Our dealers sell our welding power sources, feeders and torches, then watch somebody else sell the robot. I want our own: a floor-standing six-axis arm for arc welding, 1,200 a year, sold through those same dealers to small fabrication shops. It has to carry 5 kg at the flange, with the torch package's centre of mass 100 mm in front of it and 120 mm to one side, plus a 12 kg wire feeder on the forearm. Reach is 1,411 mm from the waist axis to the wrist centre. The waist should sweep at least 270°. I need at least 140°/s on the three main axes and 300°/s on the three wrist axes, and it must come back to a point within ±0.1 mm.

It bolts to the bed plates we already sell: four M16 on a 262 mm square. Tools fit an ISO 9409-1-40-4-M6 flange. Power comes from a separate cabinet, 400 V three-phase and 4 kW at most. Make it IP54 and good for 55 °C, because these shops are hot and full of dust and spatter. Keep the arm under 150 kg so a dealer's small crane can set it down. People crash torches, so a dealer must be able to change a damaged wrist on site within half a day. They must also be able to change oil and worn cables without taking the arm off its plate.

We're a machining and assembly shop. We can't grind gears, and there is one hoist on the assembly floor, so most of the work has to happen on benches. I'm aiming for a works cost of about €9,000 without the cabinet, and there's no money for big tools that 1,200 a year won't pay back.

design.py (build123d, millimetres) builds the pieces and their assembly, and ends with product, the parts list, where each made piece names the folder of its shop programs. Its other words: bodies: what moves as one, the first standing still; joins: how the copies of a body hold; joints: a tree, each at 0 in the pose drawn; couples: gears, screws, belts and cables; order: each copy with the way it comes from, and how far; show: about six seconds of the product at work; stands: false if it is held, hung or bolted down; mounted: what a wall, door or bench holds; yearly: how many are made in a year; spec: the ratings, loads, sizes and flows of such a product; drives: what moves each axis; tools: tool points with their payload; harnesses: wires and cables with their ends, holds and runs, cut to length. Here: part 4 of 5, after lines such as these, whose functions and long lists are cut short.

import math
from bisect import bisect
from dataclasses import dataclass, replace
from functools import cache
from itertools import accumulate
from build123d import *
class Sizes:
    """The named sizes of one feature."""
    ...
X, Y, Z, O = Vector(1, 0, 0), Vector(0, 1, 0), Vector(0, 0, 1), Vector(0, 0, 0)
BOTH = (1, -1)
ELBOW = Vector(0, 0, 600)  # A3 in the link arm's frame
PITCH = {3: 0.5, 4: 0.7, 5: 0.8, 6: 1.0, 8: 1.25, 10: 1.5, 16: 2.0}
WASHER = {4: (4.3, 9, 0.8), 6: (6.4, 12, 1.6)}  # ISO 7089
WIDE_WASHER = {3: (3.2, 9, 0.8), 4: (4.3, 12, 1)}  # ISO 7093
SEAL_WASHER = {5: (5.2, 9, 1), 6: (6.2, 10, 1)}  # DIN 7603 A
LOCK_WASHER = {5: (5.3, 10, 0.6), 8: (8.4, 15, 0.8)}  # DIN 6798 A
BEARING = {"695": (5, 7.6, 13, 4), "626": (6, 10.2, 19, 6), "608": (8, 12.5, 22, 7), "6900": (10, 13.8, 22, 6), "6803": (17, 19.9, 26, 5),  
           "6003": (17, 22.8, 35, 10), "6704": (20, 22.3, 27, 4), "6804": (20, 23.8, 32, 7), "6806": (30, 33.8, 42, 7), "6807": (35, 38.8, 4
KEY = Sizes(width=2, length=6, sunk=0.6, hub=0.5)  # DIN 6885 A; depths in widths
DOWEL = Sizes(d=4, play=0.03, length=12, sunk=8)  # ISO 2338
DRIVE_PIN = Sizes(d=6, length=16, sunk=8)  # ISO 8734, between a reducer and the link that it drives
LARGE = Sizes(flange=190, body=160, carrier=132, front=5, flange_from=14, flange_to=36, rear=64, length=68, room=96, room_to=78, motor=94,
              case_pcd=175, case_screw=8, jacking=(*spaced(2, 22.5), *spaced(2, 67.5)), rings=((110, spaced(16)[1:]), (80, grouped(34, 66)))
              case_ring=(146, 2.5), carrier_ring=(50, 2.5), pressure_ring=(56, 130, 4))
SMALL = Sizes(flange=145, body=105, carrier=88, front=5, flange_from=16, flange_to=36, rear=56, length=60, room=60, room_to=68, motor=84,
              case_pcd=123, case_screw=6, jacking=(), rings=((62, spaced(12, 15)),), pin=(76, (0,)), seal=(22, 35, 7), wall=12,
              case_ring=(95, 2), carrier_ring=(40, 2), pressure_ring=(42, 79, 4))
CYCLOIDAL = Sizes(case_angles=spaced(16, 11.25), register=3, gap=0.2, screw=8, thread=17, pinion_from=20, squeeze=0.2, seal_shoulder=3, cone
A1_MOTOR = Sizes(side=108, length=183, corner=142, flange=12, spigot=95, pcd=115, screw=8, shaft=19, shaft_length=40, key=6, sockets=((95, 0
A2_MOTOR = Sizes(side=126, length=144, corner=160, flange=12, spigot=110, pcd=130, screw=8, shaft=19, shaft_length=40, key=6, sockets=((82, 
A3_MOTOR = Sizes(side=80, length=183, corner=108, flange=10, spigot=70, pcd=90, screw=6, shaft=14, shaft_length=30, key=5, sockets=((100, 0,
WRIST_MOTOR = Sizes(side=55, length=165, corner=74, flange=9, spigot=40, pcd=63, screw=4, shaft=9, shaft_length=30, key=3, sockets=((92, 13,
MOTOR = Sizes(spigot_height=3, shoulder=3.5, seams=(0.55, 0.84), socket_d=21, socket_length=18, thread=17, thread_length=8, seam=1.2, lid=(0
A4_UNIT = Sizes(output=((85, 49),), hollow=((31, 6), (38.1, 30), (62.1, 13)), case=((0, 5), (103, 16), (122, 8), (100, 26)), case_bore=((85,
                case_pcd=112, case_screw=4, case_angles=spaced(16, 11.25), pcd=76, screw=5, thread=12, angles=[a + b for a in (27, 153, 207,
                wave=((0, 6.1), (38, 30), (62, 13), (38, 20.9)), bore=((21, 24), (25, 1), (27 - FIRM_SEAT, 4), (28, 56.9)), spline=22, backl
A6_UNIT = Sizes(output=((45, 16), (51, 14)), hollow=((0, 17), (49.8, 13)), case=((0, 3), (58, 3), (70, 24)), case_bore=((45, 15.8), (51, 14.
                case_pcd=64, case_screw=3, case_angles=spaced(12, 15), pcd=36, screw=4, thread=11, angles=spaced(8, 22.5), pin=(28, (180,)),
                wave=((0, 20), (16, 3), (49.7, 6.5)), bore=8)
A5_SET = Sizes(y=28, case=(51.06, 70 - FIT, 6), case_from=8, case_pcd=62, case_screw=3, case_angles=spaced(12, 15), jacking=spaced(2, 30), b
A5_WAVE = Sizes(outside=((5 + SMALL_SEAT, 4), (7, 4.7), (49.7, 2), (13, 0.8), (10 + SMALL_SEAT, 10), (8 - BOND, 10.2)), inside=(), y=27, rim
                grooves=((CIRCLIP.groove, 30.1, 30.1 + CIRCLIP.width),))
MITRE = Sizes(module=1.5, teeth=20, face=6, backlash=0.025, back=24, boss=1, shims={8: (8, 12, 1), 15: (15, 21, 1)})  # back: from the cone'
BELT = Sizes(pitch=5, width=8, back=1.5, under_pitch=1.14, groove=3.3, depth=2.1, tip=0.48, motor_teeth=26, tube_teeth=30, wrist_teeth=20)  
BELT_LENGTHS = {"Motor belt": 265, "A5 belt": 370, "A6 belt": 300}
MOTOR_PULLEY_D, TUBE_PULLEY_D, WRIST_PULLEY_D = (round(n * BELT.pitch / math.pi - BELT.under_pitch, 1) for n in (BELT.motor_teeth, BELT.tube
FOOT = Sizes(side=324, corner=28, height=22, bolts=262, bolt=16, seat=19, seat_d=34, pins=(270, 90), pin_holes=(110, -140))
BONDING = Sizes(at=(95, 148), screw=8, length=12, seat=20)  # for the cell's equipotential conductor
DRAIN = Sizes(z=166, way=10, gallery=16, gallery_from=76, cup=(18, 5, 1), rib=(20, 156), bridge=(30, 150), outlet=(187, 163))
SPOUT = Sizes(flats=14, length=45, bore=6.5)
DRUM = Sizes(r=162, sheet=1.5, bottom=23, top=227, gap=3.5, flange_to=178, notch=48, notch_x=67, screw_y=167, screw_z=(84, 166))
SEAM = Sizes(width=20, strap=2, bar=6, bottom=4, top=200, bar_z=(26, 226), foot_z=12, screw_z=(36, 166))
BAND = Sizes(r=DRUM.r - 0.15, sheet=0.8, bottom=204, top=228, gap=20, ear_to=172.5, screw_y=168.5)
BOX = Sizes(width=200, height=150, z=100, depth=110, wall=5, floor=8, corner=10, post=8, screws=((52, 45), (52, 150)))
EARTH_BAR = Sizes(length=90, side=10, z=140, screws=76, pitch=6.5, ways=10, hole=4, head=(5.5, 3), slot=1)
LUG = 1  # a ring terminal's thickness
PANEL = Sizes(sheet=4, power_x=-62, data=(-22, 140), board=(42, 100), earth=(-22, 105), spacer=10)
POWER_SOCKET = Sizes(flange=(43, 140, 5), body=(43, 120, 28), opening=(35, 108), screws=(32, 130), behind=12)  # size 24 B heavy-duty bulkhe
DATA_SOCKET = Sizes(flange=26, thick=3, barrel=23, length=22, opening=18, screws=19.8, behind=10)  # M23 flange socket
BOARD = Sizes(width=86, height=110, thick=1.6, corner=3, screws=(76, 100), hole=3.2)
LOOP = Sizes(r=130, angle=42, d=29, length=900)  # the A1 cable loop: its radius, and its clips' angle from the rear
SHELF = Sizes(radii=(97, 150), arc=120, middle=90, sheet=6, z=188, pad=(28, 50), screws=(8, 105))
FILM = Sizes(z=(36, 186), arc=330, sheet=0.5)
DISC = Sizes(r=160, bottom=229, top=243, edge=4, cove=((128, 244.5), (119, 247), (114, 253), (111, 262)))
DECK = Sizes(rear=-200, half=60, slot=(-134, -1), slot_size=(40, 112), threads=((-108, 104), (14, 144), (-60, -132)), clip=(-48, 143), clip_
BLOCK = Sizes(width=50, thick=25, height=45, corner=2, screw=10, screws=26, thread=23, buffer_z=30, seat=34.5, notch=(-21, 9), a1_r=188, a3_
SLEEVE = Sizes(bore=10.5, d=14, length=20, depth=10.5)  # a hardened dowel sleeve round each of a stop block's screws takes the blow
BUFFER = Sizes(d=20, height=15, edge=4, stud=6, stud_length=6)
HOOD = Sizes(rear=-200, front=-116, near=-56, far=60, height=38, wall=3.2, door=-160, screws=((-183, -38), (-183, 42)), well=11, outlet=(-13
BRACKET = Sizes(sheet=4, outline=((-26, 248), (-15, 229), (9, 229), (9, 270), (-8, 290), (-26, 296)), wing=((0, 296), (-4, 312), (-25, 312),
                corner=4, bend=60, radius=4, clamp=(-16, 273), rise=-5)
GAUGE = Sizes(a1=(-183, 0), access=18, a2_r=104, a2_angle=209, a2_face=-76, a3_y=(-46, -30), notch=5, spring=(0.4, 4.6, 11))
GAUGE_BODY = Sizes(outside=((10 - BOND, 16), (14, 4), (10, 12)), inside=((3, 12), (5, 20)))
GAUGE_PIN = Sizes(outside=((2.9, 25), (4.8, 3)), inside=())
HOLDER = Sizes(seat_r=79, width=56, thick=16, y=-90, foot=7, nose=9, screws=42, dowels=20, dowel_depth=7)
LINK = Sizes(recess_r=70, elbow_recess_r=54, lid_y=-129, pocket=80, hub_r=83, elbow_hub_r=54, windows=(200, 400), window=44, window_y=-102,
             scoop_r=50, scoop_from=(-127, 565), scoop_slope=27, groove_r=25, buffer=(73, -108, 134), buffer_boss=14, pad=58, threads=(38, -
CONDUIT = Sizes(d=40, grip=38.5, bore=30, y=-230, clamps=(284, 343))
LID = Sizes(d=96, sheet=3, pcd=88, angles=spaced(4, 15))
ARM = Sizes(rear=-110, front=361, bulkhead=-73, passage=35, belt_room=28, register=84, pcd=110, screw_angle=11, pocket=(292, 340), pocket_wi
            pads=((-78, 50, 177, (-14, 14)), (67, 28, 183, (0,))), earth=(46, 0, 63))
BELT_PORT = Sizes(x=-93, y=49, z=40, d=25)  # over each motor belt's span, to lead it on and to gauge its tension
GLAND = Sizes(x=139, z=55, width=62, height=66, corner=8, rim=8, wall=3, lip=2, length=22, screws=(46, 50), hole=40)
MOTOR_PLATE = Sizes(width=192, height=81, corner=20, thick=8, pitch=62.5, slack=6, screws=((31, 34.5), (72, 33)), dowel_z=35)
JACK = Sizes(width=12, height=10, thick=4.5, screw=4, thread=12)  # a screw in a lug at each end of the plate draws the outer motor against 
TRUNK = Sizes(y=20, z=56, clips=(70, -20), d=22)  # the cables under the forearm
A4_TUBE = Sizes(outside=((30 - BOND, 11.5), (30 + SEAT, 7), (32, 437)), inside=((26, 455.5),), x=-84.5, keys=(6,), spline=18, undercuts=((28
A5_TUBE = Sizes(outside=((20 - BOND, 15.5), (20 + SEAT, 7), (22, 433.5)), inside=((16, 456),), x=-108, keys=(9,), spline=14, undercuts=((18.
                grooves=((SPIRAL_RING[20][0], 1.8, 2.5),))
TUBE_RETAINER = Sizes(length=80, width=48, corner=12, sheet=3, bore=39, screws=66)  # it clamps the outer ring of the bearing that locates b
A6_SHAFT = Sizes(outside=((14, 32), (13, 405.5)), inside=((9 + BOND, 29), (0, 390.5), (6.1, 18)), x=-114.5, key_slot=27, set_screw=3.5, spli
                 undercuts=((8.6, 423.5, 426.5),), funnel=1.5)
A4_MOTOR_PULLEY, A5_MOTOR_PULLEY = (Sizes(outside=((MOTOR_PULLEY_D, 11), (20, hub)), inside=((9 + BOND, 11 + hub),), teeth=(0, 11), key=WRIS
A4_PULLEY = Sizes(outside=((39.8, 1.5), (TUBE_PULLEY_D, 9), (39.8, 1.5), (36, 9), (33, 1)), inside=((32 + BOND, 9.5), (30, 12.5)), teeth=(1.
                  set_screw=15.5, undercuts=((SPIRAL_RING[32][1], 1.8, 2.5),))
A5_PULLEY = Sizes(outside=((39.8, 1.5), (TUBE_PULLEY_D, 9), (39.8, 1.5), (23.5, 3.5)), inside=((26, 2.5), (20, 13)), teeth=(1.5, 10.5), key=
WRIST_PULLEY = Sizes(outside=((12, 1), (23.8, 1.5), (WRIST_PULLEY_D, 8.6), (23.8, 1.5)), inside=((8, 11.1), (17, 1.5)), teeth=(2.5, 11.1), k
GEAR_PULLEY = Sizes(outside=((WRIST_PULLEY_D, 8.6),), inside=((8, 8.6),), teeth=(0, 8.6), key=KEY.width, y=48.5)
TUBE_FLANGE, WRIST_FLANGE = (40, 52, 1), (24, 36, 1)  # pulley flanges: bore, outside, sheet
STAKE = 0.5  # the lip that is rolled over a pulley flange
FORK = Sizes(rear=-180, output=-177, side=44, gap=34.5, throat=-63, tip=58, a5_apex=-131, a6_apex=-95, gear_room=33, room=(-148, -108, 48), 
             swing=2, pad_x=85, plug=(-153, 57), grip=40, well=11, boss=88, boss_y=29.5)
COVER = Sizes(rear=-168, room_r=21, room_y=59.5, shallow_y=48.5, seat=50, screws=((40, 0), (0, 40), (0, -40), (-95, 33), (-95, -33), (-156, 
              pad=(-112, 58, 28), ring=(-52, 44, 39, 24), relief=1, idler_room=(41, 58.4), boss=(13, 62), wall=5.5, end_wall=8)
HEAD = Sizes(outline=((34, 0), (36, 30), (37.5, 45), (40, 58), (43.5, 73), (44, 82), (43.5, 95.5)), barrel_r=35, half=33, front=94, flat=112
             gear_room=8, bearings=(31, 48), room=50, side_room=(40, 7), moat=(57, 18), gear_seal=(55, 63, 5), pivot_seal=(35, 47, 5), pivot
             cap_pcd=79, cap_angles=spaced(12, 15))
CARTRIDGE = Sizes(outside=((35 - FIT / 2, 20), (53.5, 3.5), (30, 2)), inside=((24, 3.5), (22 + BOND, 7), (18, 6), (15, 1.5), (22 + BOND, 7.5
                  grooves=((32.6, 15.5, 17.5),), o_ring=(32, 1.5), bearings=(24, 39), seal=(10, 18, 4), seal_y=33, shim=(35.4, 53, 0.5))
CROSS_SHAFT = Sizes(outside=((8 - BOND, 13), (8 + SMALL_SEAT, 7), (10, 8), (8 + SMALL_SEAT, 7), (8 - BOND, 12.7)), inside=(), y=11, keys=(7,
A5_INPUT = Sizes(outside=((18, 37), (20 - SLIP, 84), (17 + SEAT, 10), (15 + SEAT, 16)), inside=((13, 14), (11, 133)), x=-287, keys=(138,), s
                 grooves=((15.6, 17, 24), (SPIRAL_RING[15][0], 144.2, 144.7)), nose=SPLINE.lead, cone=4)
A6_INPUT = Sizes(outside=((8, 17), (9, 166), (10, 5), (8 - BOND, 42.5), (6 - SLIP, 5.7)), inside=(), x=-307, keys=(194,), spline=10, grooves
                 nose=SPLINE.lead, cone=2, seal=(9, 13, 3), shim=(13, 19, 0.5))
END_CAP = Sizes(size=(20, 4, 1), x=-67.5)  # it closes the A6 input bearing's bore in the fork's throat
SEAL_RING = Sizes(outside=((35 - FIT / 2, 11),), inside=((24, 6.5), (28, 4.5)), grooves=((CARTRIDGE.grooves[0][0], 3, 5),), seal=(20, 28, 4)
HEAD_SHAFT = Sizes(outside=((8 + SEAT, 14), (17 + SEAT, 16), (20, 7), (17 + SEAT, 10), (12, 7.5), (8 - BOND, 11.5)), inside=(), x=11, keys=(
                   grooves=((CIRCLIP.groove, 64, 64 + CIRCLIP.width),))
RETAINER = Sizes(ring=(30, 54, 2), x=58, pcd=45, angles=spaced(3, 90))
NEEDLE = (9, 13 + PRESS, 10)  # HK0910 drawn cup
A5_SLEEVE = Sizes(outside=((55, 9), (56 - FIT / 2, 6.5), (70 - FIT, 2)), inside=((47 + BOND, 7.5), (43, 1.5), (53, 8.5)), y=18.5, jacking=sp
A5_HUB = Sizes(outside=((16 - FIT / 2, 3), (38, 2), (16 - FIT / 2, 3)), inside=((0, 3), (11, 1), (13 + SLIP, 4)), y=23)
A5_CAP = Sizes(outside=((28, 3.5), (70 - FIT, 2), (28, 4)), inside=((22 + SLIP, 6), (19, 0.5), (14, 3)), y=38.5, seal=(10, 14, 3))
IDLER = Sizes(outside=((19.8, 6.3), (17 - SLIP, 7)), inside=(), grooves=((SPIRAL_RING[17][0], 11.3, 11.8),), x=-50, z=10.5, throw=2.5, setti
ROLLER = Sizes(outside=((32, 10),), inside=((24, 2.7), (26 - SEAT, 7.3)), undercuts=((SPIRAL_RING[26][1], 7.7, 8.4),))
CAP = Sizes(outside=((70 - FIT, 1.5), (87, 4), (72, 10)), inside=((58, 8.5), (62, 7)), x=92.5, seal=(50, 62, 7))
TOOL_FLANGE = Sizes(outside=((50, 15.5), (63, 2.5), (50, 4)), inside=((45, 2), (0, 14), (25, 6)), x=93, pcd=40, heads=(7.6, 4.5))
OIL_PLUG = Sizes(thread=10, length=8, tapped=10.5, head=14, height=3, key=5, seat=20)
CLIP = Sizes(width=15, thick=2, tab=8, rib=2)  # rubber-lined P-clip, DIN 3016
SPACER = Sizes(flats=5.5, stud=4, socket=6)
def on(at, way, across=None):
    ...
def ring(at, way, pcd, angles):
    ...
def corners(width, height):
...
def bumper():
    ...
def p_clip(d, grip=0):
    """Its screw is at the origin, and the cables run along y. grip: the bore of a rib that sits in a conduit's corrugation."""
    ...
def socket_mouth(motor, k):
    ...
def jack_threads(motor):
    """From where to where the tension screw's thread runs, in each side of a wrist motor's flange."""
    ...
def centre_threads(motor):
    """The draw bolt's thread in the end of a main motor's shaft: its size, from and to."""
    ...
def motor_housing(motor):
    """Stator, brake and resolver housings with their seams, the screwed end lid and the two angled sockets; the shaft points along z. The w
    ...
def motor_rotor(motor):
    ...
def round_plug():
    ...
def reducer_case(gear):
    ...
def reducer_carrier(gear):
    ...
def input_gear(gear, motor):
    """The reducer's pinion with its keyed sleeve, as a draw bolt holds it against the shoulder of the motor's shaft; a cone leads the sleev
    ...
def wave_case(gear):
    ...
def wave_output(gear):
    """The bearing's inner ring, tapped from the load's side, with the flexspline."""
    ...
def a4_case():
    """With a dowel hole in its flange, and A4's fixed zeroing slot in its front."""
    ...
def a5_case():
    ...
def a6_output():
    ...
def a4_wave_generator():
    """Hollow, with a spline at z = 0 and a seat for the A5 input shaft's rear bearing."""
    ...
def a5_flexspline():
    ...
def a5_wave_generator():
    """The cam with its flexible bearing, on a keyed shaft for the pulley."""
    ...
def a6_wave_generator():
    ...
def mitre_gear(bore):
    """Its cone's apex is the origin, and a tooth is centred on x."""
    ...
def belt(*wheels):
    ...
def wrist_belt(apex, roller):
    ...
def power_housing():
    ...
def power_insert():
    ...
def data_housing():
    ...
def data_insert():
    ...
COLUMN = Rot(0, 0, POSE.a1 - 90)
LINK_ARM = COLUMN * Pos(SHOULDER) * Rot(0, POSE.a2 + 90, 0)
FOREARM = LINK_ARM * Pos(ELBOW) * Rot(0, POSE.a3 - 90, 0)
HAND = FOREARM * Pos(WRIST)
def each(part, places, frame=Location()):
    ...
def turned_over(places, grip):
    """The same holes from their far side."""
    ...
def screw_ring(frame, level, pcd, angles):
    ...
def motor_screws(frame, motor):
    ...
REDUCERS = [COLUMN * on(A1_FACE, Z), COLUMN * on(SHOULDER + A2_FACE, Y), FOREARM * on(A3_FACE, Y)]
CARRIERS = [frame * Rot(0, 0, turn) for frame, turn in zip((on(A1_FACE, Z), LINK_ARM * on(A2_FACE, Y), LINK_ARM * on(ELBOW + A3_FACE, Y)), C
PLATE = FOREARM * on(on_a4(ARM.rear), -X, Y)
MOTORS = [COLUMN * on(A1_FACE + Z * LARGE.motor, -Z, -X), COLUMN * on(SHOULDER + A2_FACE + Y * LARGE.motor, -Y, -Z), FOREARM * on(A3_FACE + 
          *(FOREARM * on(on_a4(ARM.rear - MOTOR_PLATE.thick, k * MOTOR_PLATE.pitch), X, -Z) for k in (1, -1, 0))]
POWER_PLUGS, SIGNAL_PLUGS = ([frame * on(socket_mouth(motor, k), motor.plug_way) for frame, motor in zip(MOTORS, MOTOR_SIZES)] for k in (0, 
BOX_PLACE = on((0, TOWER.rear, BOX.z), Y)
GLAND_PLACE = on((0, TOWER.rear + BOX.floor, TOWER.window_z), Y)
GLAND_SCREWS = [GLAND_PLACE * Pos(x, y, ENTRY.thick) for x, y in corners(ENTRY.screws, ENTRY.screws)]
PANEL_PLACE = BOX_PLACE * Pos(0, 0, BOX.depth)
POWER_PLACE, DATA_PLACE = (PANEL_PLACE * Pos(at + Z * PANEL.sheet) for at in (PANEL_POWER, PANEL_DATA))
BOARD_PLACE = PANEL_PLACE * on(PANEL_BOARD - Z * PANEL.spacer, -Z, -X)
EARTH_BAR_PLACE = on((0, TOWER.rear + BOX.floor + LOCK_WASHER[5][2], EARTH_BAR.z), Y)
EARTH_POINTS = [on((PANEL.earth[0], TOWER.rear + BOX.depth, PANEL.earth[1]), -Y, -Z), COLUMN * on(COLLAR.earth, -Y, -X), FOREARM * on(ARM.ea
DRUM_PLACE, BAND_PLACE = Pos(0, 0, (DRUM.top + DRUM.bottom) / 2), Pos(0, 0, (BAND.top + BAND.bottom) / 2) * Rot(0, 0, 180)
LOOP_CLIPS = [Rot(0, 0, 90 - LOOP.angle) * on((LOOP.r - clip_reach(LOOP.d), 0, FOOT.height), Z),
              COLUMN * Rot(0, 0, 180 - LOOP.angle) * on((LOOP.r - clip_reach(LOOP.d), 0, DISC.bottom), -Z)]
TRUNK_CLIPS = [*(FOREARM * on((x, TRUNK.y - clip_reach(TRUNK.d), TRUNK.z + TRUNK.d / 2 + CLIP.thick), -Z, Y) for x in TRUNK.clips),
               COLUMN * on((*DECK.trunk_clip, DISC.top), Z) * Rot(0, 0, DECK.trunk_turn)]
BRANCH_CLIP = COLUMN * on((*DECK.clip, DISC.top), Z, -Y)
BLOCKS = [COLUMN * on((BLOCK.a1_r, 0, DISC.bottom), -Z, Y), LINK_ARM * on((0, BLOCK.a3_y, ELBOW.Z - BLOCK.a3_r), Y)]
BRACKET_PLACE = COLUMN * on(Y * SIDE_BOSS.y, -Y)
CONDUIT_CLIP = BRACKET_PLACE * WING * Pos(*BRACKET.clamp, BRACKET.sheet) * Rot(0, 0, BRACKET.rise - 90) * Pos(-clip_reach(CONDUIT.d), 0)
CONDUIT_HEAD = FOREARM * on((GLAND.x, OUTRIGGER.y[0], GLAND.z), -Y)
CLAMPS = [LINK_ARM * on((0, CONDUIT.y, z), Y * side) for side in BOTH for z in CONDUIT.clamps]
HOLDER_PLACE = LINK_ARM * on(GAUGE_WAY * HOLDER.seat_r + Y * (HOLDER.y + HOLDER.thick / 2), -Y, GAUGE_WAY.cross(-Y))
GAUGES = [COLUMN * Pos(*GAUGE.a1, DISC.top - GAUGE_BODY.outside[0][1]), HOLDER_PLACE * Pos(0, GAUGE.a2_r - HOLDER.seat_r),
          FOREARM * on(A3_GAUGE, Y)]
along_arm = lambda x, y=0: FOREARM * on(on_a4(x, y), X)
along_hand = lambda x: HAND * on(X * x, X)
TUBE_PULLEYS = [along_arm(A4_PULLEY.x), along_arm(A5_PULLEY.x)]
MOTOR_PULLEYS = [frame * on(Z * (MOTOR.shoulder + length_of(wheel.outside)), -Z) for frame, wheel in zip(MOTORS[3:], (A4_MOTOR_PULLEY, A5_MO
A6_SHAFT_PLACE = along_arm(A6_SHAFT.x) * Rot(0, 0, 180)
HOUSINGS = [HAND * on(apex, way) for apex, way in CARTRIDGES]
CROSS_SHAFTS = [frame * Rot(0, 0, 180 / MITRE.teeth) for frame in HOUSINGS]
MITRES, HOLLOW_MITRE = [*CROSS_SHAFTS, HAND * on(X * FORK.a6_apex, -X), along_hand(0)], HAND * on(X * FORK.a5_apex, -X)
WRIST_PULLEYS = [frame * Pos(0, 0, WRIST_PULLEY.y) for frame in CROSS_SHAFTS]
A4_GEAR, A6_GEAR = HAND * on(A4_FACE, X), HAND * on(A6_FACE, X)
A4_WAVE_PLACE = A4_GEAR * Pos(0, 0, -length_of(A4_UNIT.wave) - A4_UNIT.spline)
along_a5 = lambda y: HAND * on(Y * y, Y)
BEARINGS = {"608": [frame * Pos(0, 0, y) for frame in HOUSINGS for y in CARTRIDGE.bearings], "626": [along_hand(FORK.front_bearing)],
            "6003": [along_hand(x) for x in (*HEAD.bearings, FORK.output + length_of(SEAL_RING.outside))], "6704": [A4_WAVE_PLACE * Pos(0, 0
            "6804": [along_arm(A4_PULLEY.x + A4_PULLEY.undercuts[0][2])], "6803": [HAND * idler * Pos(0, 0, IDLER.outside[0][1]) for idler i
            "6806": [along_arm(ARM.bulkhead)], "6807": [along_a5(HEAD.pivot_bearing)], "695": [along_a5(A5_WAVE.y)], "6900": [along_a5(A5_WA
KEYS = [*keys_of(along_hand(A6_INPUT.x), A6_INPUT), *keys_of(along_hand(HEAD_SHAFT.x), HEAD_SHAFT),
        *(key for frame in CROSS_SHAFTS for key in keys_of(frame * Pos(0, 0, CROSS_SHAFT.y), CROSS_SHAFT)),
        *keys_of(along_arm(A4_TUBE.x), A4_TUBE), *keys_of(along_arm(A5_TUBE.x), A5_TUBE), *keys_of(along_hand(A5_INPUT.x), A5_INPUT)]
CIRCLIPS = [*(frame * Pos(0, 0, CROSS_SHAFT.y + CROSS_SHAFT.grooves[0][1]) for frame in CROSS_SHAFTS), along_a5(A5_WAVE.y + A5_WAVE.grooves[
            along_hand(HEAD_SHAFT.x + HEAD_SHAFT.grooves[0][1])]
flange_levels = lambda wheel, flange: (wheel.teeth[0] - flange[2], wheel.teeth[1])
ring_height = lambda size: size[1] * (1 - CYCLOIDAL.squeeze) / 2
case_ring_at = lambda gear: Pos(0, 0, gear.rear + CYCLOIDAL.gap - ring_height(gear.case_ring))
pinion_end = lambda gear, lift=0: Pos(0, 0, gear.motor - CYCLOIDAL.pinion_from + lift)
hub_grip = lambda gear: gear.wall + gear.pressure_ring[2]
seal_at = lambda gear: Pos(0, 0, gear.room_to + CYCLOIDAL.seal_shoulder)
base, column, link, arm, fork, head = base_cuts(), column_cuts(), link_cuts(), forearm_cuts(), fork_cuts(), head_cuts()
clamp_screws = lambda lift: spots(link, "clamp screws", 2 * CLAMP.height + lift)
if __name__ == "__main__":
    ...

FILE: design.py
    wrist_motor_screws = lambda lift: [p * Pos(0, 0, lift) for frame in MOTORS[3:] for p in motor_screws(frame, WRIST_MOTOR)]
    strap_screws = lambda lift: [on((0, -DRUM.r - SEAM.strap - lift, z), -Y) for z in (SEAM.foot_z, *SEAM.screw_z)]
    assembly = Compound(children=[
        Location() * make_base(),  # Base-1
        *each(cap_screw(FOOT.bolt, FOOT.seat), spots(base, "bolt seats")),  # Floor screw
        *each(collar(*LOCK_WASHER[BONDING.screw]), spots(base, "bonding seat")),  # Bonding lock washer
        *each(cap_screw(BONDING.screw, BONDING.length), spots(base, "bonding seat", LOCK_WASHER[BONDING.screw][2])),  # Bonding screw
        spots(base, "cup plug", -0.5)[0] * Rot(180, 0, 0) * cup_plug(*DRAIN.cup),  # Gallery plug-1
        spots(base, "A1 drain")[0] * drain_spout(),  # Drain spout-1
        Pos(0, 0, FOOT.height) * make_loop_mat(),  # Loop mat-1
        Location() * slide_film(),  # Slide film-1
        Pos(0, 0, SHELF.z) * make_loop_shelf(),  # Loop shelf-1
        *each(collar(*WIDE_WASHER[4]), spots(base, "shelf screws", SHELF.sheet)),  # Shelf washer
        *each(button_screw(4, 12), spots(base, "shelf screws", SHELF.sheet + WIDE_WASHER[4][2])),  # Shelf screw
        *each(make_drum_half(), [DRUM_PLACE, DRUM_PLACE * Rot(0, 180, 0)]),  # Drum half
        *each(make_cable_guide(), [DRUM_PLACE, DRUM_PLACE * Rot(0, 180, 0)]),  # Cable guide
        *each(button_screw(6, 10), spots(base, "drum screws", DRUM.sheet)),  # Drum screw
        on(Y * -DRUM.r, -Y) * make_seam_strap(),  # Seam strap-1
        on(Y * -SEAM_BAR_R, -Y) * make_seam_bar(),  # Seam bar-1
        *each(collar(*WASHER[6]), strap_screws(0)),  # Seam washer
        *each(button_screw(6, 10), strap_screws(WASHER[6][2])),  # Seam screw
        BAND_PLACE * make_drum_band(),  # Drum band-1
        BAND_PLACE * on((-BAND.gap - BAND.sheet, BAND.screw_y, 0), -X) * cap_screw(3, 50),  # Band screw-1
        BAND_PLACE * on((BAND.gap + BAND.sheet, BAND.screw_y, 0), X) * nut(3),  # Band nut-1
        BOX_PLACE * make_connector_box(),  # Connector box-1
        *each(cap_screw(6, 20), spots(base, "box screws", BOX.floor)),  # Box screw
        EARTH_BAR_PLACE * earth_bar(),  # Earth bar-1
        *each(cap_screw(5, 30), spots(base, "earth bar screws", BOX.floor + LOCK_WASHER[5][2] + EARTH_BAR.side)),  # Earth bar screw
        *each(collar(*LOCK_WASHER[5]), [*EARTH_POINTS, *spots(base, "earth bar screws", BOX.floor)]),  # Earth lock washer
        *each(cap_screw(5, 10), [place * Pos(0, 0, LOCK_WASHER[5][2] + LUG) for place in EARTH_POINTS]),  # Earth screw
        GLAND_PLACE * cable_gland(),  # Cable gland-1
        *each(collar(*LOCK_WASHER[5]), GLAND_SCREWS),  # Gland lock washer
        *each(cap_screw(5, 16), [place * Pos(0, 0, LOCK_WASHER[5][2]) for place in GLAND_SCREWS]),  # Gland screw
        PANEL_PLACE * make_connector_plate(),  # Connector plate-1
        *each(cap_screw(5, 16), spots(box_cuts(), "panel screws", PANEL.sheet), BOX_PLACE),  # Connector plate screw
        POWER_PLACE * power_housing(),  # Motor socket housing-1
        POWER_PLACE * power_insert(),  # Motor socket insert-1
        *each(cap_screw(4, 10), spots(panel_cuts(), "power socket screws", POWER_SOCKET.flange[2]), PANEL_PLACE),  # Motor socket screw
        DATA_PLACE * data_housing(),  # Data socket housing-1
        DATA_PLACE * data_insert(),  # Data socket insert-1
        *each(cap_screw(3, 8), spots(panel_cuts(), "data socket screws", DATA_SOCKET.thick), PANEL_PLACE),  # Data socket screw
        BOARD_PLACE * make_resolver_board(),  # Resolver board-1
        *each(spacer(), turned_over(spots(panel_cuts(), "board spacers"), PANEL.sheet), PANEL_PLACE),  # Board spacer
        *each(cap_screw(3, 6), [Pos(x, y, BOARD.thick) for x, y in corners(*BOARD.screws)], BOARD_PLACE),  # Board screw
        *each(p_clip(LOOP.d), LOOP_CLIPS),  # Loop clip
        *each(p_clip(TRUNK.d), TRUNK_CLIPS),  # Cable clip
        BRANCH_CLIP * p_clip(DECK.clip_d),  # Branch clip-1
        *each(button_screw(6, 10), [clip * Pos(0, 0, CLIP.thick) for clip in (*LOOP_CLIPS, *TRUNK_CLIPS, BRANCH_CLIP)]),  # Clip screw

        COLUMN * make_column(),  # Column-1
        *each(reducer_case(LARGE), REDUCERS[:2]),  # Main reducer case
        *each(reducer_carrier(LARGE), CARRIERS[:2]),  # Main reducer carrier
        *each(input_gear(LARGE, A1_MOTOR), MOTORS[:2]),  # Main reducer input gear
        *each(collar(*SEAL_WASHER[6]), [frame * pinion_end(LARGE) for frame in MOTORS[:2]]),  # Main sealing washer
        *each(cap_screw(6, 50), [frame * pinion_end(LARGE, SEAL_WASHER[6][2]) for frame in MOTORS[:2]]),  # Main draw bolt
        *each(o_ring(*LARGE.case_ring), [frame * case_ring_at(LARGE) for frame in REDUCERS[:2]]),  # Main case O-ring
        *each(o_ring(*LARGE.carrier_ring), [frame * Pos(0, 0, ring_height(LARGE.carrier_ring)) for frame in CARRIERS[:2]]),  # Main carrier O-ring
        *each(lip_seal(*LARGE.seal), [frame * seal_at(LARGE) for frame in REDUCERS[:2]]),  # Main lip seal
        *each(cap_screw(8, 40), spots(column, "A1 case screws", LARGE.flange_to - LARGE.flange_from), COLUMN),  # A1 case screw
        *each(cap_screw(8, 40), spots(column, "A2 case screws", LARGE.flange_to - LARGE.flange_from), COLUMN),  # A2 case screw
        *each(cap_screw(8, 30), turned_over(spots(base, "A1 carrier screws"), LARGE.wall)),  # A1 carrier screw
        CARRIERS[1] * Pos(0, 0, -hub_grip(LARGE)) * make_a2_pressure_ring(),  # A2 pressure ring-1
        *each(cap_screw(8, 35), turned_over(spots(link, "A2 carrier screws"), hub_grip(LARGE)), LINK_ARM),  # A2 carrier screw
        *each(dowel(DRIVE_PIN.length, DRIVE_PIN.d), [p for axis in ("A2", "A3") for p in spots(link, f"{axis} drive pin", DRIVE_PIN.sunk - DRIVE_PIN.length)], LINK_ARM),  # Drive pin
        MOTORS[0] * motor_housing(A1_MOTOR),  # A1 motor-1
        MOTORS[0] * motor_rotor(A1_MOTOR),  # A1 motor rotor-1
        MOTORS[1] * motor_housing(A2_MOTOR),  # A2 motor-1
        MOTORS[1] * motor_rotor(A2_MOTOR),  # A2 motor rotor-1
        *each(cap_screw(8, 25), motor_screws(MOTORS[0], A1_MOTOR)),  # A1 motor screw
        *each(cap_screw(8, 25), motor_screws(MOTORS[1], A2_MOTOR)),  # A2 motor screw
        *each(oil_plug(), spots(base, "A1 drain", SPOUT.length)),  # Oil plug
        *each(oil_plug(), turned_over(spots(link, "A2 hub plug"), LARGE.wall) + turned_over(spots(link, "A3 hub plug"), SMALL.wall), LINK_ARM),  # Oil plug
        *each(oil_plug(), spots(column, "A2 filler") + spots(column, "A2 drain") + spots(column, "A1 filler"), COLUMN),  # Oil plug
        *each(oil_plug(), spots(arm, "A3 drain"), FOREARM),  # Oil plug
        *each(oil_plug(), spots(fork, "oil plug") + spots(head, "oil plug"), HAND),  # Oil plug
        *each(make_stop_block(), BLOCKS),  # Stop block
        *each(turned_piece(Sizes(outside=((SLEEVE.d, SLEEVE.length),), inside=((SLEEVE.bore, SLEEVE.length),)), []),
              [frame * p for frame in BLOCKS for p in spots(block_cuts(), "sleeves", -SLEEVE.length / 2)]),  # Dowel sleeve
        *each(cap_screw(BLOCK.screw, 65), [frame * Pos(side * BLOCK.screws / 2, 0, BLOCK.seat) for frame in BLOCKS for side in BOTH]),  # Stop block screw
        *each(buffer(), [*(frame * p for frame in BLOCKS for p in spots(block_cuts(), "buffers")), *(LINK_ARM * p for p in spots(link, "buffers"))]),  # Stop buffer
        COLUMN * Pos(0, 0, DISC.top) * make_cable_hood(),  # Cable hood-1
        *each(cap_screw(5, 12), [Pos(x, y, DISC.top + HOOD.wall) for x, y in HOOD.screws], COLUMN),  # Hood screw
        BRACKET_PLACE * make_conduit_bracket(),  # Conduit bracket-1
        *each(cap_screw(6, 16), spots(column, "bracket screws", BRACKET.sheet), COLUMN),  # Bracket screw with thread lock
        CONDUIT_CLIP * p_clip(CONDUIT.d, CONDUIT.grip),  # Conduit clip-1
        CONDUIT_CLIP * Pos(0, 0, CLIP.thick) * button_screw(6, 16),  # Conduit clip screw-1
        CONDUIT_CLIP * on(Z * -BRACKET.sheet, -Z) * nut(6),  # Conduit clip nut-1
        HOLDER_PLACE * make_gauge_holder(),  # Gauge holder-1
        *each(dowel(), spots(link, "holder dowels", -6), LINK_ARM),  # Holder dowel
        *each(cap_screw(5, 16), spots(link, "holder screws", HOLDER.foot), LINK_ARM),  # Holder screw
        *each(make_gauge_cartridge(), GAUGES),  # Gauge cartridge
        *each(make_gauge_spring(), [frame * Pos(0, 0, GAUGE_BODY.inside[0][1]) for frame in GAUGES]),  # Gauge spring
        *each(make_gauge_pin(), [frame * Pos(0, 0, GAUGE_BODY.inside[0][1] + GAUGE.spring[2] - GAUGE_PIN.outside[0][1]) for frame in GAUGES]),  # Gauge pin
        *each(set_screw(6, 6), [frame * Pos(0, 0, length_of(GAUGE_BODY.outside)) for frame in GAUGES]),  # Gauge plug

        LINK_ARM * make_link_arm(),  # Link arm-1
        *each(blanking_plug(LINK.window, 7), spots(link, "windows"), LINK_ARM),  # Core hole cap
        LINK_ARM * on(ELBOW + Y * LINK.lid_y, -Y) * make_elbow_lid(),  # Elbow lid-1
        *each(button_screw(4, 10), spots(link, "lid screws", LID.sheet), LINK_ARM),  # Lid screw

        *each(make_clamp_half(), CLAMPS),  # Clamp half
        *each(collar(*WASHER[6]), clamp_screws(0), LINK_ARM),  # Clamp washer
        *each(cap_screw(6, 60), clamp_screws(WASHER[6][2]), LINK_ARM),  # Clamp screw

        FOREARM * make_forearm(),  # Forearm-1
        REDUCERS[2] * reducer_case(SMALL),  # A3 reducer case-1
        CARRIERS[2] * reducer_carrier(SMALL),  # A3 reducer carrier-1
        MOTORS[2] * input_gear(SMALL, A3_MOTOR),  # A3 reducer input gear-1
        MOTORS[2] * pinion_end(SMALL) * collar(*SEAL_WASHER[5]),  # A3 sealing washer-1
        MOTORS[2] * pinion_end(SMALL, SEAL_WASHER[5][2]) * cap_screw(5, 45),  # A3 draw bolt-1
        REDUCERS[2] * case_ring_at(SMALL) * o_ring(*SMALL.case_ring),  # A3 case O-ring-1
        CARRIERS[2] * Pos(0, 0, ring_height(SMALL.carrier_ring)) * o_ring(*SMALL.carrier_ring),  # A3 carrier O-ring-1
        REDUCERS[2] * seal_at(SMALL) * lip_seal(*SMALL.seal),  # A3 lip seal-1
        *each(cap_screw(6, 35), spots(arm, "A3 case screws", SMALL.flange_to - SMALL.flange_from), FOREARM),  # A3 case screw
        CARRIERS[2] * Pos(0, 0, -hub_grip(SMALL)) * make_a3_pressure_ring(),  # A3 pressure ring-1
        *each(cap_screw(8, 30), turned_over(spots(link, "A3 carrier screws"), hub_grip(SMALL)), LINK_ARM),  # A3 carrier screw
        MOTORS[2] * motor_housing(A3_MOTOR),  # A3 motor-1
        MOTORS[2] * motor_rotor(A3_MOTOR),  # A3 motor rotor-1
        *each(cap_screw(6, 20), motor_screws(MOTORS[2], A3_MOTOR)),  # A3 motor screw
        CONDUIT_HEAD * make_conduit_flange(),  # Conduit flange-1
        *each(cap_screw(5, 16), spots(arm, "conduit flange screws", GLAND.rim), FOREARM),  # Conduit flange screw
        *each(blanking_plug(BELT_PORT.d, 7), spots(arm, "belt ports"), FOREARM),  # Belt port cap
        PLATE * make_motor_plate(),  # Motor plate-1
        *each(dowel(16), spots(arm, "dowels", -9), FOREARM),  # Motor plate dowel
        *each(cap_screw(5, 20), spots(arm, "motor plate screws", MOTOR_PLATE.thick), FOREARM),  # Motor plate screw
        *each(motor_housing(WRIST_MOTOR), MOTORS[3:]),  # Wrist motor
        *each(motor_rotor(WRIST_MOTOR), MOTORS[3:]),  # Wrist motor rotor
        *each(collar(*WASHER[4]), wrist_motor_screws(0)),  # Wrist motor washer
        *each(cap_screw(4, 16), wrist_motor_screws(WASHER[4][2])),  # Wrist motor screw
        *each(collar(*WIDE_WASHER[4]), spots(motor_plate_cuts(), "tension screws"), PLATE),  # Tension washer
        *each(button_screw(JACK.screw, 16), spots(motor_plate_cuts(), "tension screws", WIDE_WASHER[4][2]), PLATE),  # Belt tension screw
        *each(round_plug(), POWER_PLUGS),  # Power plug
        *each(round_plug(), SIGNAL_PLUGS),  # Resolver plug
        MOTOR_PULLEYS[0] * make_a4_motor_pulley(),  # A4 motor pulley-1
        MOTOR_PULLEYS[1] * make_a5_motor_pulley(),  # A5 motor pulley-1
        *each(set_screw(3, 3), [frame * on((-radius_at(hub.inside, hub.set_screw) - 3, 0, hub.set_screw), -X)
                                for frame, hub in zip((*MOTOR_PULLEYS, A6_SHAFT_PLACE, TUBE_PULLEYS[0]), (A4_MOTOR_PULLEY, A5_MOTOR_PULLEY, A6_SHAFT, A4_PULLEY))]),  # Hub set screw
        TUBE_PULLEYS[0] * make_a4_pulley(),  # A4 pulley-1
        TUBE_PULLEYS[1] * make_a5_pulley(),  # A5 pulley-1
        *each(make_tube_pulley_flange(), [frame * Pos(0, 0, z) for frame in TUBE_PULLEYS for z in flange_levels(A4_PULLEY, TUBE_FLANGE)]),  # Tube pulley flange
        *each(belt((0, 0, TUBE_PULLEY_D), (MOTOR_PLATE.pitch, 0, MOTOR_PULLEY_D)), [on(on_a4(p.x + sum(p.teeth) / 2), X, Y * side) for p, side in zip((A4_PULLEY, A5_PULLEY), BOTH)], FOREARM),  # Motor belt
        along_arm(A4_TUBE.x) * make_a4_tube(),  # A4 tube-1
        along_arm(A5_TUBE.x) * make_a5_tube(),  # A5 tube-1
        along_arm(ARM.bulkhead - TUBE_RETAINER.sheet) * make_tube_retainer(),  # Tube retainer-1
        *each(cap_screw(4, 12), spots(arm, "retainer screws", TUBE_RETAINER.sheet), FOREARM),  # Tube retainer screw
        BEARINGS["6804"][0] * Rot(180, 0, 0) * spiral_ring(32),  # Pulley bore clip-1
        along_arm(A5_TUBE.x + A5_TUBE.grooves[0][2]) * Rot(180, 0, 0) * spiral_ring(20),  # Tube clip-1
        A6_SHAFT_PLACE * make_a6_shaft(),  # A6 shaft-1

        HAND * make_wrist_neck(),  # Wrist neck-1
        *each(dowel(), [*spots(neck_cuts(), "neck dowel", -DOWEL.sunk), *spots(neck_cuts(), "A4 case dowel", DOWEL.sunk - DOWEL.length), *spots(head, "cap dowel", -DOWEL.sunk)], HAND),  # Wrist dowel
        *each(cap_screw(6, 35), turned_over(spots(arm, "wrist screws"), ARM.front - ARM.pocket[1]), FOREARM),  # Wrist screw
        A4_GEAR * a4_case(),  # A4 reducer case-1
        A4_GEAR * wave_output(A4_UNIT),  # A4 reducer output-1
        A4_WAVE_PLACE * a4_wave_generator(),  # A4 wave generator-1
        *each(cap_screw(4, 16), spots(neck_cuts(), "A4 case screws", A4_UNIT.case[2][1]), HAND),  # A4 case screw
        *each(ball_washer(), turned_over(spots(fork, "A4 output screws"), FORK.grip), HAND),  # Spherical washer
        *each(cap_screw(5, 50), turned_over(spots(fork, "A4 output screws"), FORK.grip), HAND),  # A4 output screw
        HAND * make_wrist_body(),  # Wrist body-1
        *each(make_wrist_cover(), [HAND, HAND * Rot(180, 0, 0)]),  # Wrist cover
        *each(cap_screw(4, 12), spots(fork, "cover screws", COVER.seat - FORK.side), HAND),  # Cover screw
        *each(bumper(), spots(fork, "bumper hole"), HAND),  # A5 bumper
        along_hand(A5_INPUT.x) * make_a5_input_shaft(),  # A5 input shaft-1
        along_hand(A5_INPUT.x + A5_INPUT.inside[0][1] - NEEDLE[2]) * collar(*NEEDLE),  # Needle bearing-1
        HAND * on(X * (A5_INPUT.x + A6_INPUT.seal[2] + 0.5), -X) * lip_seal(A6_INPUT.seal[0], NEEDLE[1], A6_INPUT.seal[2]),  # A6 input lip seal-1
        along_hand(FORK.output) * make_seal_ring(),  # Seal ring-1
        along_hand(FORK.output + sum(SEAL_RING.grooves[0][1:]) / 2) * o_ring(*CARTRIDGE.o_ring),  # Seal ring O-ring-1
        HAND * on(X * (FORK.output + length_of(SEAL_RING.outside) - 0.5), -X) * lip_seal(*SEAL_RING.seal),  # A5 input lip seal-1
        along_hand(A6_INPUT.x) * make_a6_input_shaft(),  # A6 input shaft-1
        *each(collar(*A6_INPUT.shim), [along_hand(x) for x in FRONT_SHIMS]),  # Bearing shim
        along_hand(FRONT_CLIP) * bore_clip(),  # Bore circlip-1
        along_hand(FRONT_SHIMS[1]) * collar(*WIDE_WASHER[3]),  # Shaft end washer-1
        along_hand(FRONT_SHIMS[1] + WIDE_WASHER[3][2]) * cap_screw(3, 8),  # Shaft end screw-1
        along_hand(END_CAP.x) * cup_plug(*END_CAP.size),  # End cap-1
        HOLLOW_MITRE * mitre_gear(15),  # Hollow mitre gear-1
        HOLLOW_MITRE * Pos(0, 0, MITRE.back) * collar(*MITRE.shims[15]),  # Large shim-1
        along_hand(A5_INPUT.x + A5_INPUT.grooves[1][1]) * spiral_ring(15),  # Gear clip-1
        *each(mitre_gear(8), MITRES),  # Mitre gear
        MITRES[-1] * Pos(0, 0, MITRE.back) * collar(*MITRE.shims[8]),  # Shim-1
        *each(make_cartridge_shim(), spots(fork, "cartridge bore"), HAND),  # Cartridge shim
        *each(make_bearing_cartridge(), [frame * Pos(0, 0, CARTRIDGE.y) for frame in HOUSINGS]),  # Bearing cartridge
        *each(o_ring(*CARTRIDGE.o_ring), [frame * Pos(0, 0, CARTRIDGE.y + sum(CARTRIDGE.grooves[0][1:]) / 2) for frame in HOUSINGS]),  # Cartridge O-ring
        *each(lip_seal(*CARTRIDGE.seal), [frame * Pos(0, 0, CARTRIDGE.seal_y) for frame in HOUSINGS]),  # Cross shaft lip seal
        *each(cap_screw(3, 10), spots(fork, "cartridge screws", CARTRIDGE_RECESS), HAND),  # Cartridge screw
        *each(make_cross_shaft(), [frame * Pos(0, 0, CROSS_SHAFT.y) for frame in CROSS_SHAFTS]),  # Cross shaft
        *each(make_wrist_pulley(), WRIST_PULLEYS[:2]),  # Wrist pulley
        WRIST_PULLEYS[2] * make_driven_pulley(),  # Driven pulley-1
        along_a5(GEAR_PULLEY.y) * make_a5_gear_pulley(),  # A5 gear pulley-1
        *each(circlip(), CIRCLIPS),  # Circlip
        *each(make_wrist_pulley_flange(), [frame * Pos(0, 0, z) for frame in WRIST_PULLEYS[:2] for z in flange_levels(WRIST_PULLEY, WRIST_FLANGE)]),  # Wrist pulley flange
        HOUSINGS[0] * Pos(0, 0, WRIST_PULLEY.y + sum(WRIST_PULLEY.teeth) / 2) * wrist_belt(FORK.a5_apex, ROLLER_CENTRES[0]),  # A5 belt-1
        HOUSINGS[1] * Pos(0, 0, WRIST_PULLEY.y + sum(WRIST_PULLEY.teeth) / 2) * wrist_belt(FORK.a6_apex, ROLLER_CENTRES[1]),  # A6 belt-1
        *each(make_idler_eccentric(), IDLERS, HAND),  # Idler eccentric
        *each(make_idler_roller(), [frame * Pos(0, 0, -ROLLER.inside[0][1]) for frame in BEARINGS["6803"]]),  # Idler roller
        *each(spiral_ring(26), [frame * Pos(0, 0, BEARING["6803"][3]) for frame in BEARINGS["6803"]]),  # Roller clip
        *each(spiral_ring(17), [idler * Pos(0, 0, IDLER.grooves[0][1]) for idler in IDLERS], HAND),  # Idler clip
        *each(cap_screw(5, 16), spots(fork, "idler screw", IDLER.grip), HAND),  # Idler screw
        along_a5(A5_SLEEVE.y) * make_a5_bearing_sleeve(),  # A5 bearing sleeve-1
        along_a5(A5_SLEEVE.y + STAKE) * inner_ring("6807"),  # A5 output bearing inner-1
        along_a5(A5_SLEEVE.y + STAKE) * outer_ring("6807"),  # A5 output bearing outer-1
        along_a5(A5_HUB.y) * make_a5_hub(),  # A5 hub-1
        along_a5(A5_SET.y + A5_SET.case_from) * a5_case(),  # A5 reducer case-1
        along_a5(A5_SET.y) * a5_flexspline(),  # A5 reducer output-1
        along_a5(A5_WAVE.y) * a5_wave_generator(),  # A5 wave generator-1
        along_a5(A5_CAP.y) * make_a5_gear_cap(),  # A5 gear cap-1
        along_a5(A5_CAP.y + length_of(A5_CAP.inside[:2])) * lip_seal(*A5_CAP.seal),  # Gear cap lip seal-1
        *each(cap_screw(3, 16), spots(a5_case_cuts(A5_CAP), "screws"), along_a5(A5_CAP.y)),  # A5 case screw
        *each(cap_screw(4, 14), spots(head, "A5 output screws", A5_SET.y + A5_SET.boss[2] - HEAD.output_y), HAND),  # A5 output screw
        HAND * make_wrist_head(),  # Wrist head-1
        along_a5(HEAD.output_y - HEAD.gear_seal[2]) * lip_seal(*HEAD.gear_seal),  # A5 gear lip seal-1
        HAND * on(Y * (HEAD.pivot_seal[2] - HEAD.half), -Y) * lip_seal(*HEAD.pivot_seal),  # Pivot lip seal-1
        along_hand(HEAD_SHAFT.x) * make_head_shaft(),  # Head shaft-1
        along_hand(RETAINER.x) * make_bearing_retainer(),  # Bearing retainer-1
        *each(cap_screw(3, 8), spots(head, "retainer screws", RETAINER.ring[2]), HAND),  # Retainer screw
        A6_GEAR * wave_case(A6_UNIT),  # A6 reducer case-1
        A6_GEAR * a6_output(),  # A6 reducer output-1
        *each(dowel(DRIVE_PIN.length, DRIVE_PIN.d), screw_ring(A6_GEAR, -DRIVE_PIN.sunk, *A6_UNIT.pin)),  # Drive pin
        A6_GEAR * a6_wave_generator(),  # A6 wave generator-1
        *each(cap_screw(3, 30), spots(head, "A6 case screws", A6_UNIT.case[-1][1]), HAND),  # A6 case screw
        along_hand(CAP.x) * make_head_cap(),  # Head cap-1
        *each(cap_screw(3, 10), spots(head, "cap screws", CAP.outside[1][1]), HAND),  # Cap screw
        along_hand(CAP.x + CAP.inside[0][1]) * lip_seal(*CAP.seal),  # Flange lip seal-1
        along_hand(TOOL_FLANGE.x) * make_tool_flange(),  # Tool flange-1
        *each(cap_screw(A6_UNIT.screw, 25), spots(tool_flange_cuts(), "screws", -TOOL_FLANGE.heads[1]), along_hand(TOOL_FLANGE.x)),  # Flange screw

        *each(parallel_key(), KEYS),  # Key
        *each(inner_ring("695"), BEARINGS["695"]),  # Bearing 695 inner
        *each(outer_ring("695"), BEARINGS["695"]),  # Bearing 695 outer
        *each(inner_ring("626"), BEARINGS["626"]),  # Bearing 626 inner
        *each(outer_ring("626"), BEARINGS["626"]),  # Bearing 626 outer
        *each(inner_ring("608"), BEARINGS["608"]),  # Bearing 608 inner
        *each(outer_ring("608"), BEARINGS["608"]),  # Bearing 608 outer
        *each(inner_ring("6900"), BEARINGS["6900"]),  # Bearing 6900 inner
        *each(outer_ring("6900"), BEARINGS["6900"]),  # Bearing 6900 outer
        *each(inner_ring("6803"), BEARINGS["6803"]),  # Bearing 6803 inner
        *each(outer_ring("6803"), BEARINGS["6803"]),  # Bearing 6803 outer
        *each(inner_ring("6003"), BEARINGS["6003"]),  # Bearing 6003 inner
        *each(outer_ring("6003"), BEARINGS["6003"]),  # Bearing 6003 outer
        *each(inner_ring("6704"), BEARINGS["6704"]),  # Bearing 6704 inner
        *each(outer_ring("6704"), BEARINGS["6704"]),  # Bearing 6704 outer
        *each(inner_ring("6804"), BEARINGS["6804"]),  # Bearing 6804 inner
        *each(outer_ring("6804"), BEARINGS["6804"]),  # Bearing 6804 outer
        *each(inner_ring("6806"), BEARINGS["6806"]),  # Bearing 6806 inner
        *each(outer_ring("6806"), BEARINGS["6806"]),  # Bearing 6806 outer
        *each(inner_ring("6807"), BEARINGS["6807"]),  # Bearing 6807 inner
        *each(outer_ring("6807"), BEARINGS["6807"]),  # Bearing 6807 outer
    ])


# ================================================================ product
ORANGE, BLACK, MOTOR_BLACK, PLASTIC, ZINC = "#ee7a1c paint", "#141618 paint", "#2e3032 paint", "#1e2022 plastic", "zinc steel"
WORLD = Location()


def point(frame, *at):
    return [round(v, 3) for v in (frame * Pos(Vector(*at))).position]


def way(frame, *along):
    return [round(v, 6) for v in (frame * Pos(Vector(*along).normalized())).position - frame.position]


def some(name, *numbers):
    return [f"{name}-{n}" for n in numbers]


def all_of(name, last, first=1):
    return some(name, *range(first, last + 1))


def thread(male, d, start, end, pitch=None):
    return {"male": male, "d": d, "pitch": pitch or PITCH[d], "from": point(WORLD, start), "to": point(WORLD, end)}


def made(material, finish, *names, **more):
    return {name: {"folder": name.lower().replace(" ", "_"), "material": material, "finish": finish, **more} for name in names}


def standard(finish, sizes):
    return {name: {"bought": size, "finish": finish} for name, size in sizes.items()}


def bought(what, material, finish, grams=None, threads=None):
    return {"bought": what, "material": material, "finish": finish, **({"grams": grams} if grams else {}), **({"threads": threads} if threads else {})}


def shaft_seal(size):
    return bought("radial shaft seal %gx%gx%g" % size, "rubber FKM", "black rubber")


def servo(name, motor, rating, grams):
    what = f"AC servo motor {motor.side} mm 400 V {rating}, with resolver and temperature sensor"
    sockets = [thread(True, MOTOR.thread, mouth, mouth + motor.plug_way * MOTOR.thread_length, 1) for mouth in (socket_mouth(motor, 0), socket_mouth(motor, 1))]
    jacks = [thread(False, JACK.screw, *ends) for ends in jack_threads(motor)]
    centres = [thread(False, *hole) for hole in centre_threads(motor)]
    return {name: bought(what, "aluminium", MOTOR_BLACK, 0.75 * grams, sockets + jacks), f"{name} rotor": bought(what, "steel", "steel", 0.25 * grams, centres)}


def cycloidal(name, gear, what, grams):
    holes = [thread(False, CYCLOIDAL.screw, p, p + Z * CYCLOIDAL.thread) for p in carrier_ring(gear.rings)]
    return {f"{name} reducer case": bought(what, "steel", ORANGE, 0.42 * grams), f"{name} reducer carrier": bought(what, "steel", "steel", 0.56 * grams, holes),
            f"{name} reducer input gear": bought(what, "steel", "steel", 0.02 * grams),
            f"{name} case O-ring": {"bought": "ORING %gx%g" % gear.case_ring, "material": "rubber NBR"},
            f"{name} carrier O-ring": {"bought": "ORING %gx%g" % gear.carrier_ring, "material": "rubber NBR"},
            f"{name} lip seal": shaft_seal(gear.seal)}


def strain_wave(axis, what, grams, finish="steel", unit=None):
    what = f"strain wave reducer {what}"
    holes = unit and [thread(False, unit.screw, p, p - Z * unit.thread) for p in ring(O, Z, unit.pcd, unit.angles)]
    case, output, wave = (share * grams for share in ((0.47, 0.35, 0.18) if unit else (0.4, 0.15, 0.45)))
    return {f"{axis} reducer case": bought(what, "steel", finish, case), f"{axis} reducer output": bought(what, "steel", "steel", output, holes),
            f"{axis} wave generator": bought(what, "steel", "steel", wave)}


plug_thread = [thread(False, MOTOR.thread, O, Z * MOTOR.thread_length, 1)]
PIECES = {
    **made("ductile iron", ORANGE, "Base"),
    # The A356 castings that carry load leave the foundry solution-treated, quenched and aged to T6
    **made("aluminium A356", ORANGE, "Column", "Link arm", "Forearm", "Wrist neck", "Wrist body", "Wrist cover", "Wrist head"),
    **made("aluminium A356", BLACK, "Connector box"),
    **made("steel DC01", BLACK, "Drum half", "Seam strap"),
    **made("steel DC01", BLACK, "Drum band", flexible=True),
    **made("steel DC01", ZINC, "Tube pulley flange", "Wrist pulley flange", "Bearing retainer", "Tube retainer"),
    **made("wear steel 450 HB", ORANGE, "A2 pressure ring"),
    **made("wear steel 450 HB", "blackened steel", "A3 pressure ring"),
    **made("mild steel S235", BLACK, "Seam bar", "Conduit bracket"),
    **made("aluminium 5052-H32", BLACK, "Connector plate"),
    **made("aluminium 5052-H32", ORANGE, "Elbow lid"),
    **made("aluminium 6061-T6", ORANGE, "Motor plate", "Head cap"),
    **made("aluminium 6061-T6", "aluminium", "Gauge holder", "Seal ring"),
    **made("steel C45", "blackened steel", "Stop block", "A4 tube", "A5 tube", "A6 shaft", "A4 motor pulley", "A5 motor pulley", "A4 pulley", "A5 pulley", "Wrist pulley", "Driven pulley",
           "A5 gear pulley", "Idler eccentric", "Idler roller", "Bearing cartridge", "A5 bearing sleeve", "A5 hub", "A5 gear cap"),
    **made("alloy steel 42CrMo4", "steel", "A5 input shaft", "Head shaft", "Cross shaft", "Tool flange"),
    **made("bearing steel 100Cr6", "steel", "A6 input shaft"),
    **made("stainless steel 303", "stainless steel", "Gauge cartridge"),
    **made("stainless steel 304", "stainless steel", "Gauge pin", "Gauge spring", "Cartridge shim"),
    **made("PA6-GF30", PLASTIC, "Cable hood", "Clamp half", "Conduit flange"),
    **made("ABS", PLASTIC, "Cable guide", "Loop mat", "Loop shelf"),
    **made("FR4", "green plastic", "Resolver board"),
    **servo("A1 motor", A1_MOTOR, "1.1 kW 3.7 N m, brake 5 N m", 6000),
    **servo("A2 motor", A2_MOTOR, "1.6 kW 5.5 N m, brake 9 N m", 7200),
    **servo("A3 motor", A3_MOTOR, "750 W 2.4 N m, brake 3 N m", 3600),
    **servo("Wrist motor", WRIST_MOTOR, "400 W 0.85 N m, brake 1 N m", 1800),
    **cycloidal("Main", LARGE, "two-stage cycloidal reducer size 80, 129:1, with angular contact main bearings and seal", 9300),
    **cycloidal("A3", SMALL, "two-stage cycloidal reducer size 20, 105:1, with angular contact main bearings and seal", 4200),
    **strain_wave("A4", "unit size 25, 80:1, 63 N m rated, 137 peak, hollow shaft with N6 bearing seat, with crossed roller bearing, seals, dowel hole and zeroing slot", 2100, ORANGE, A4_UNIT),
    **strain_wave("A5", "component set size 20, flat, 80:1, 24 N m rated, 51 peak, with input shaft", 180),
    **strain_wave("A6", "unit size 20, flat, 50:1, 17 N m rated, 39 peak, with crossed roller bearing and seal", 650, unit=A6_UNIT),
    "Mitre gear": bought("hardened and ground mitre gear, module 1.5, 20 teeth, bore 8 with keyway", "steel", "steel"),
    "Hollow mitre gear": bought("hardened and ground mitre gear, module 1.5, 20 teeth, bore 15 with keyway", "steel", "steel"),
    **{name: bought(f"toothed belt HTD 5M, {length} long, slit {BELT.width} wide", "rubber", "black rubber") for name, length in BELT_LENGTHS.items()},
    **{f"Bearing {number} {which}": bought(f"sealed ball bearing {number}, {bore}x{outside}x{width}", "steel", "steel") if number in ("6704", "6806", "6807") else {"bought": f"BEARING {number}"}
       for number, (bore, _, outside, width) in BEARING.items() for which in ("inner", "outer")},
    "Needle bearing": bought("drawn cup needle bearing HK0910", "steel", "steel"),
    **{f"A5 output bearing {which}": bought("sealed four-point contact ball bearing 35x47x7, preloaded", "steel", "steel") for which in ("inner", "outer")},
    **{f"{name} lip seal": shaft_seal(size) for name, size in {"Flange": CAP.seal, "Cross shaft": CARTRIDGE.seal, "A5 input": SEAL_RING.seal, "A6 input": A6_INPUT.seal,
                                                               "Gear cap": A5_CAP.seal, "A5 gear": HEAD.gear_seal, "Pivot": HEAD.pivot_seal}.items()},

    **{name: {"bought": "ORING %gx%g" % CARTRIDGE.o_ring, "material": "rubber NBR"} for name in ("Cartridge O-ring", "Seal ring O-ring")},
    **{name: bought("shim ring DIN 988 %gx%gx%g, chosen to suit" % size, "steel", "steel")
       for name, size in (("Shim", MITRE.shims[8]), ("Large shim", MITRE.shims[15]), ("Bearing shim", A6_INPUT.shim))},
    **{name: {**bought(what, "spring steel", "blackened steel"), "flexible": True}
       for name, what in {"Circlip": "circlip DIN 471 8x0.8", "Bore circlip": "circlip DIN 472 19x1", "Idler clip": "spiral retaining ring for a 17 shaft",
                          "Gear clip": "spiral retaining ring for a 15 shaft", "Tube clip": "spiral retaining ring for a 20 shaft", "Pulley bore clip": "spiral retaining ring for a 32 bore",
                          "Roller clip": "spiral retaining ring for a 26 bore"}.items()},
    **{f"{name} sealing washer": bought(f"sealing ring DIN 7603 A M{d}", "copper", "copper") for name, d in (("Main", 6), ("A3", 5))},
    "Drive pin": bought(f"hardened dowel pin ISO 8734 {DRIVE_PIN.d}x{DRIVE_PIN.length}", "steel", "steel"),
    "End cap": bought("rubber-covered sealing end cap %gx%g" % END_CAP.size[:2], "rubber NBR", "black rubber"),
    "Gallery plug": bought(f"cup plug DIN 443 {DRAIN.cup[0]}", "steel", ZINC),
    "Drain spout": bought(f"hexagon extension M10 male and female, {SPOUT.length} long, with sealing edge", "steel", ZINC,
                          threads=[thread(True, OIL_PLUG.thread, O, Z * -OIL_PLUG.length), thread(False, OIL_PLUG.thread, Z * SPOUT.length, Z * (SPOUT.length - OIL_PLUG.tapped))]),
    "Slide film": {**bought(f"self-adhesive nylon wear tape {FILM.z[1] - FILM.z[0]}x{FILM.sheet}", "PA6", PLASTIC), "flexible": True},
    "Dowel sleeve": bought(f"hardened dowel sleeve {SLEEVE.d}x{SLEEVE.bore}x{SLEEVE.length}", "steel", "steel"),
    "Earth bar": bought(f"earth terminal bar, {EARTH_BAR.ways} ways to 6 mm2", "brass", "brass"),
    **{f"{name} lock washer": bought("serrated lock washer DIN 6798 A M5", "steel", ZINC) for name in ("Earth", "Gland")},
    "Bonding lock washer": bought("serrated lock washer DIN 6798 A M8", "steel", ZINC),
    **{f"{name} washer": bought(f"wide washer ISO 7093 M{d}", "steel", ZINC) for name, d in (("Tension", 4), ("Shelf", 4), ("Shaft end", 3))},
    "Spherical washer": bought("hardened spherical washer DIN 6319 C M5", "steel", "blackened steel"),
    "Key": bought(f"parallel key DIN 6885 A {KEY.width}x{KEY.width}x{KEY.length}", "steel", "steel"),
    "Oil plug": bought("magnetic screw plug M10 with sealing collar", "steel", ORANGE, threads=[thread(True, OIL_PLUG.thread, O, Z * -OIL_PLUG.length)]),
    "Stop buffer": bought("polyurethane stop buffer 20x15 with M6 stud", "TPU", "#ece9e2 plastic", threads=[thread(True, BUFFER.stud, O, Z * -BUFFER.stud_length)]),
    "A5 bumper": bought("push-in rubber bumper 12x2", "rubber NBR", "black rubber"),
    "Core hole cap": bought("ribbed blanking plug 44", "TPE", PLASTIC),
    "Loop clip": bought(f"rubber-lined P-clip {LOOP.d} DIN 3016", "steel", ZINC),
    "Cable clip": bought(f"rubber-lined P-clip {TRUNK.d} DIN 3016", "steel", ZINC),
    "Branch clip": bought(f"rubber-lined P-clip {DECK.clip_d} DIN 3016", "steel", ZINC),
    "Conduit clip": bought(f"P-clip {CONDUIT.d} for corrugated conduit, with locking rib", "steel", ZINC),
    "Belt port cap": bought(f"ribbed blanking plug {BELT_PORT.d}", "TPE", PLASTIC),
    "Cable gland": bought("flanged split EMC cable gland with gasket, sealing insert for fourteen leads and twelve screen contacts", "brass", "nickel", 260),
    "Power plug": bought("M17 power plug, 6 poles and leading earth, 630 V 14 A", "zinc", "nickel", 45, plug_thread),
    "Resolver plug": bought("M17 signal plug, 12 poles", "zinc", "nickel", 45, plug_thread),
    "Motor socket housing": bought("heavy-duty bulkhead socket 24 B, 46 poles and leading earth, 500 V 16 A", "aluminium", "grey paint", 190),
    "Motor socket insert": bought("heavy-duty bulkhead socket 24 B, 46 poles and leading earth, 500 V 16 A", "PC", "grey plastic", 110),
    "Data socket housing": bought("M23 flange socket, 12 poles", "zinc", "nickel", 30),
    "Data socket insert": bought("M23 flange socket, 12 poles", "PA6", PLASTIC, 8),
    "Board spacer": bought("hexagon spacer M3x10, male and female", "brass", "brass",
                           threads=[thread(True, 3, O, Z * -SPACER.stud), thread(False, 3, Z * PANEL.spacer, Z * (PANEL.spacer - SPACER.socket))]),
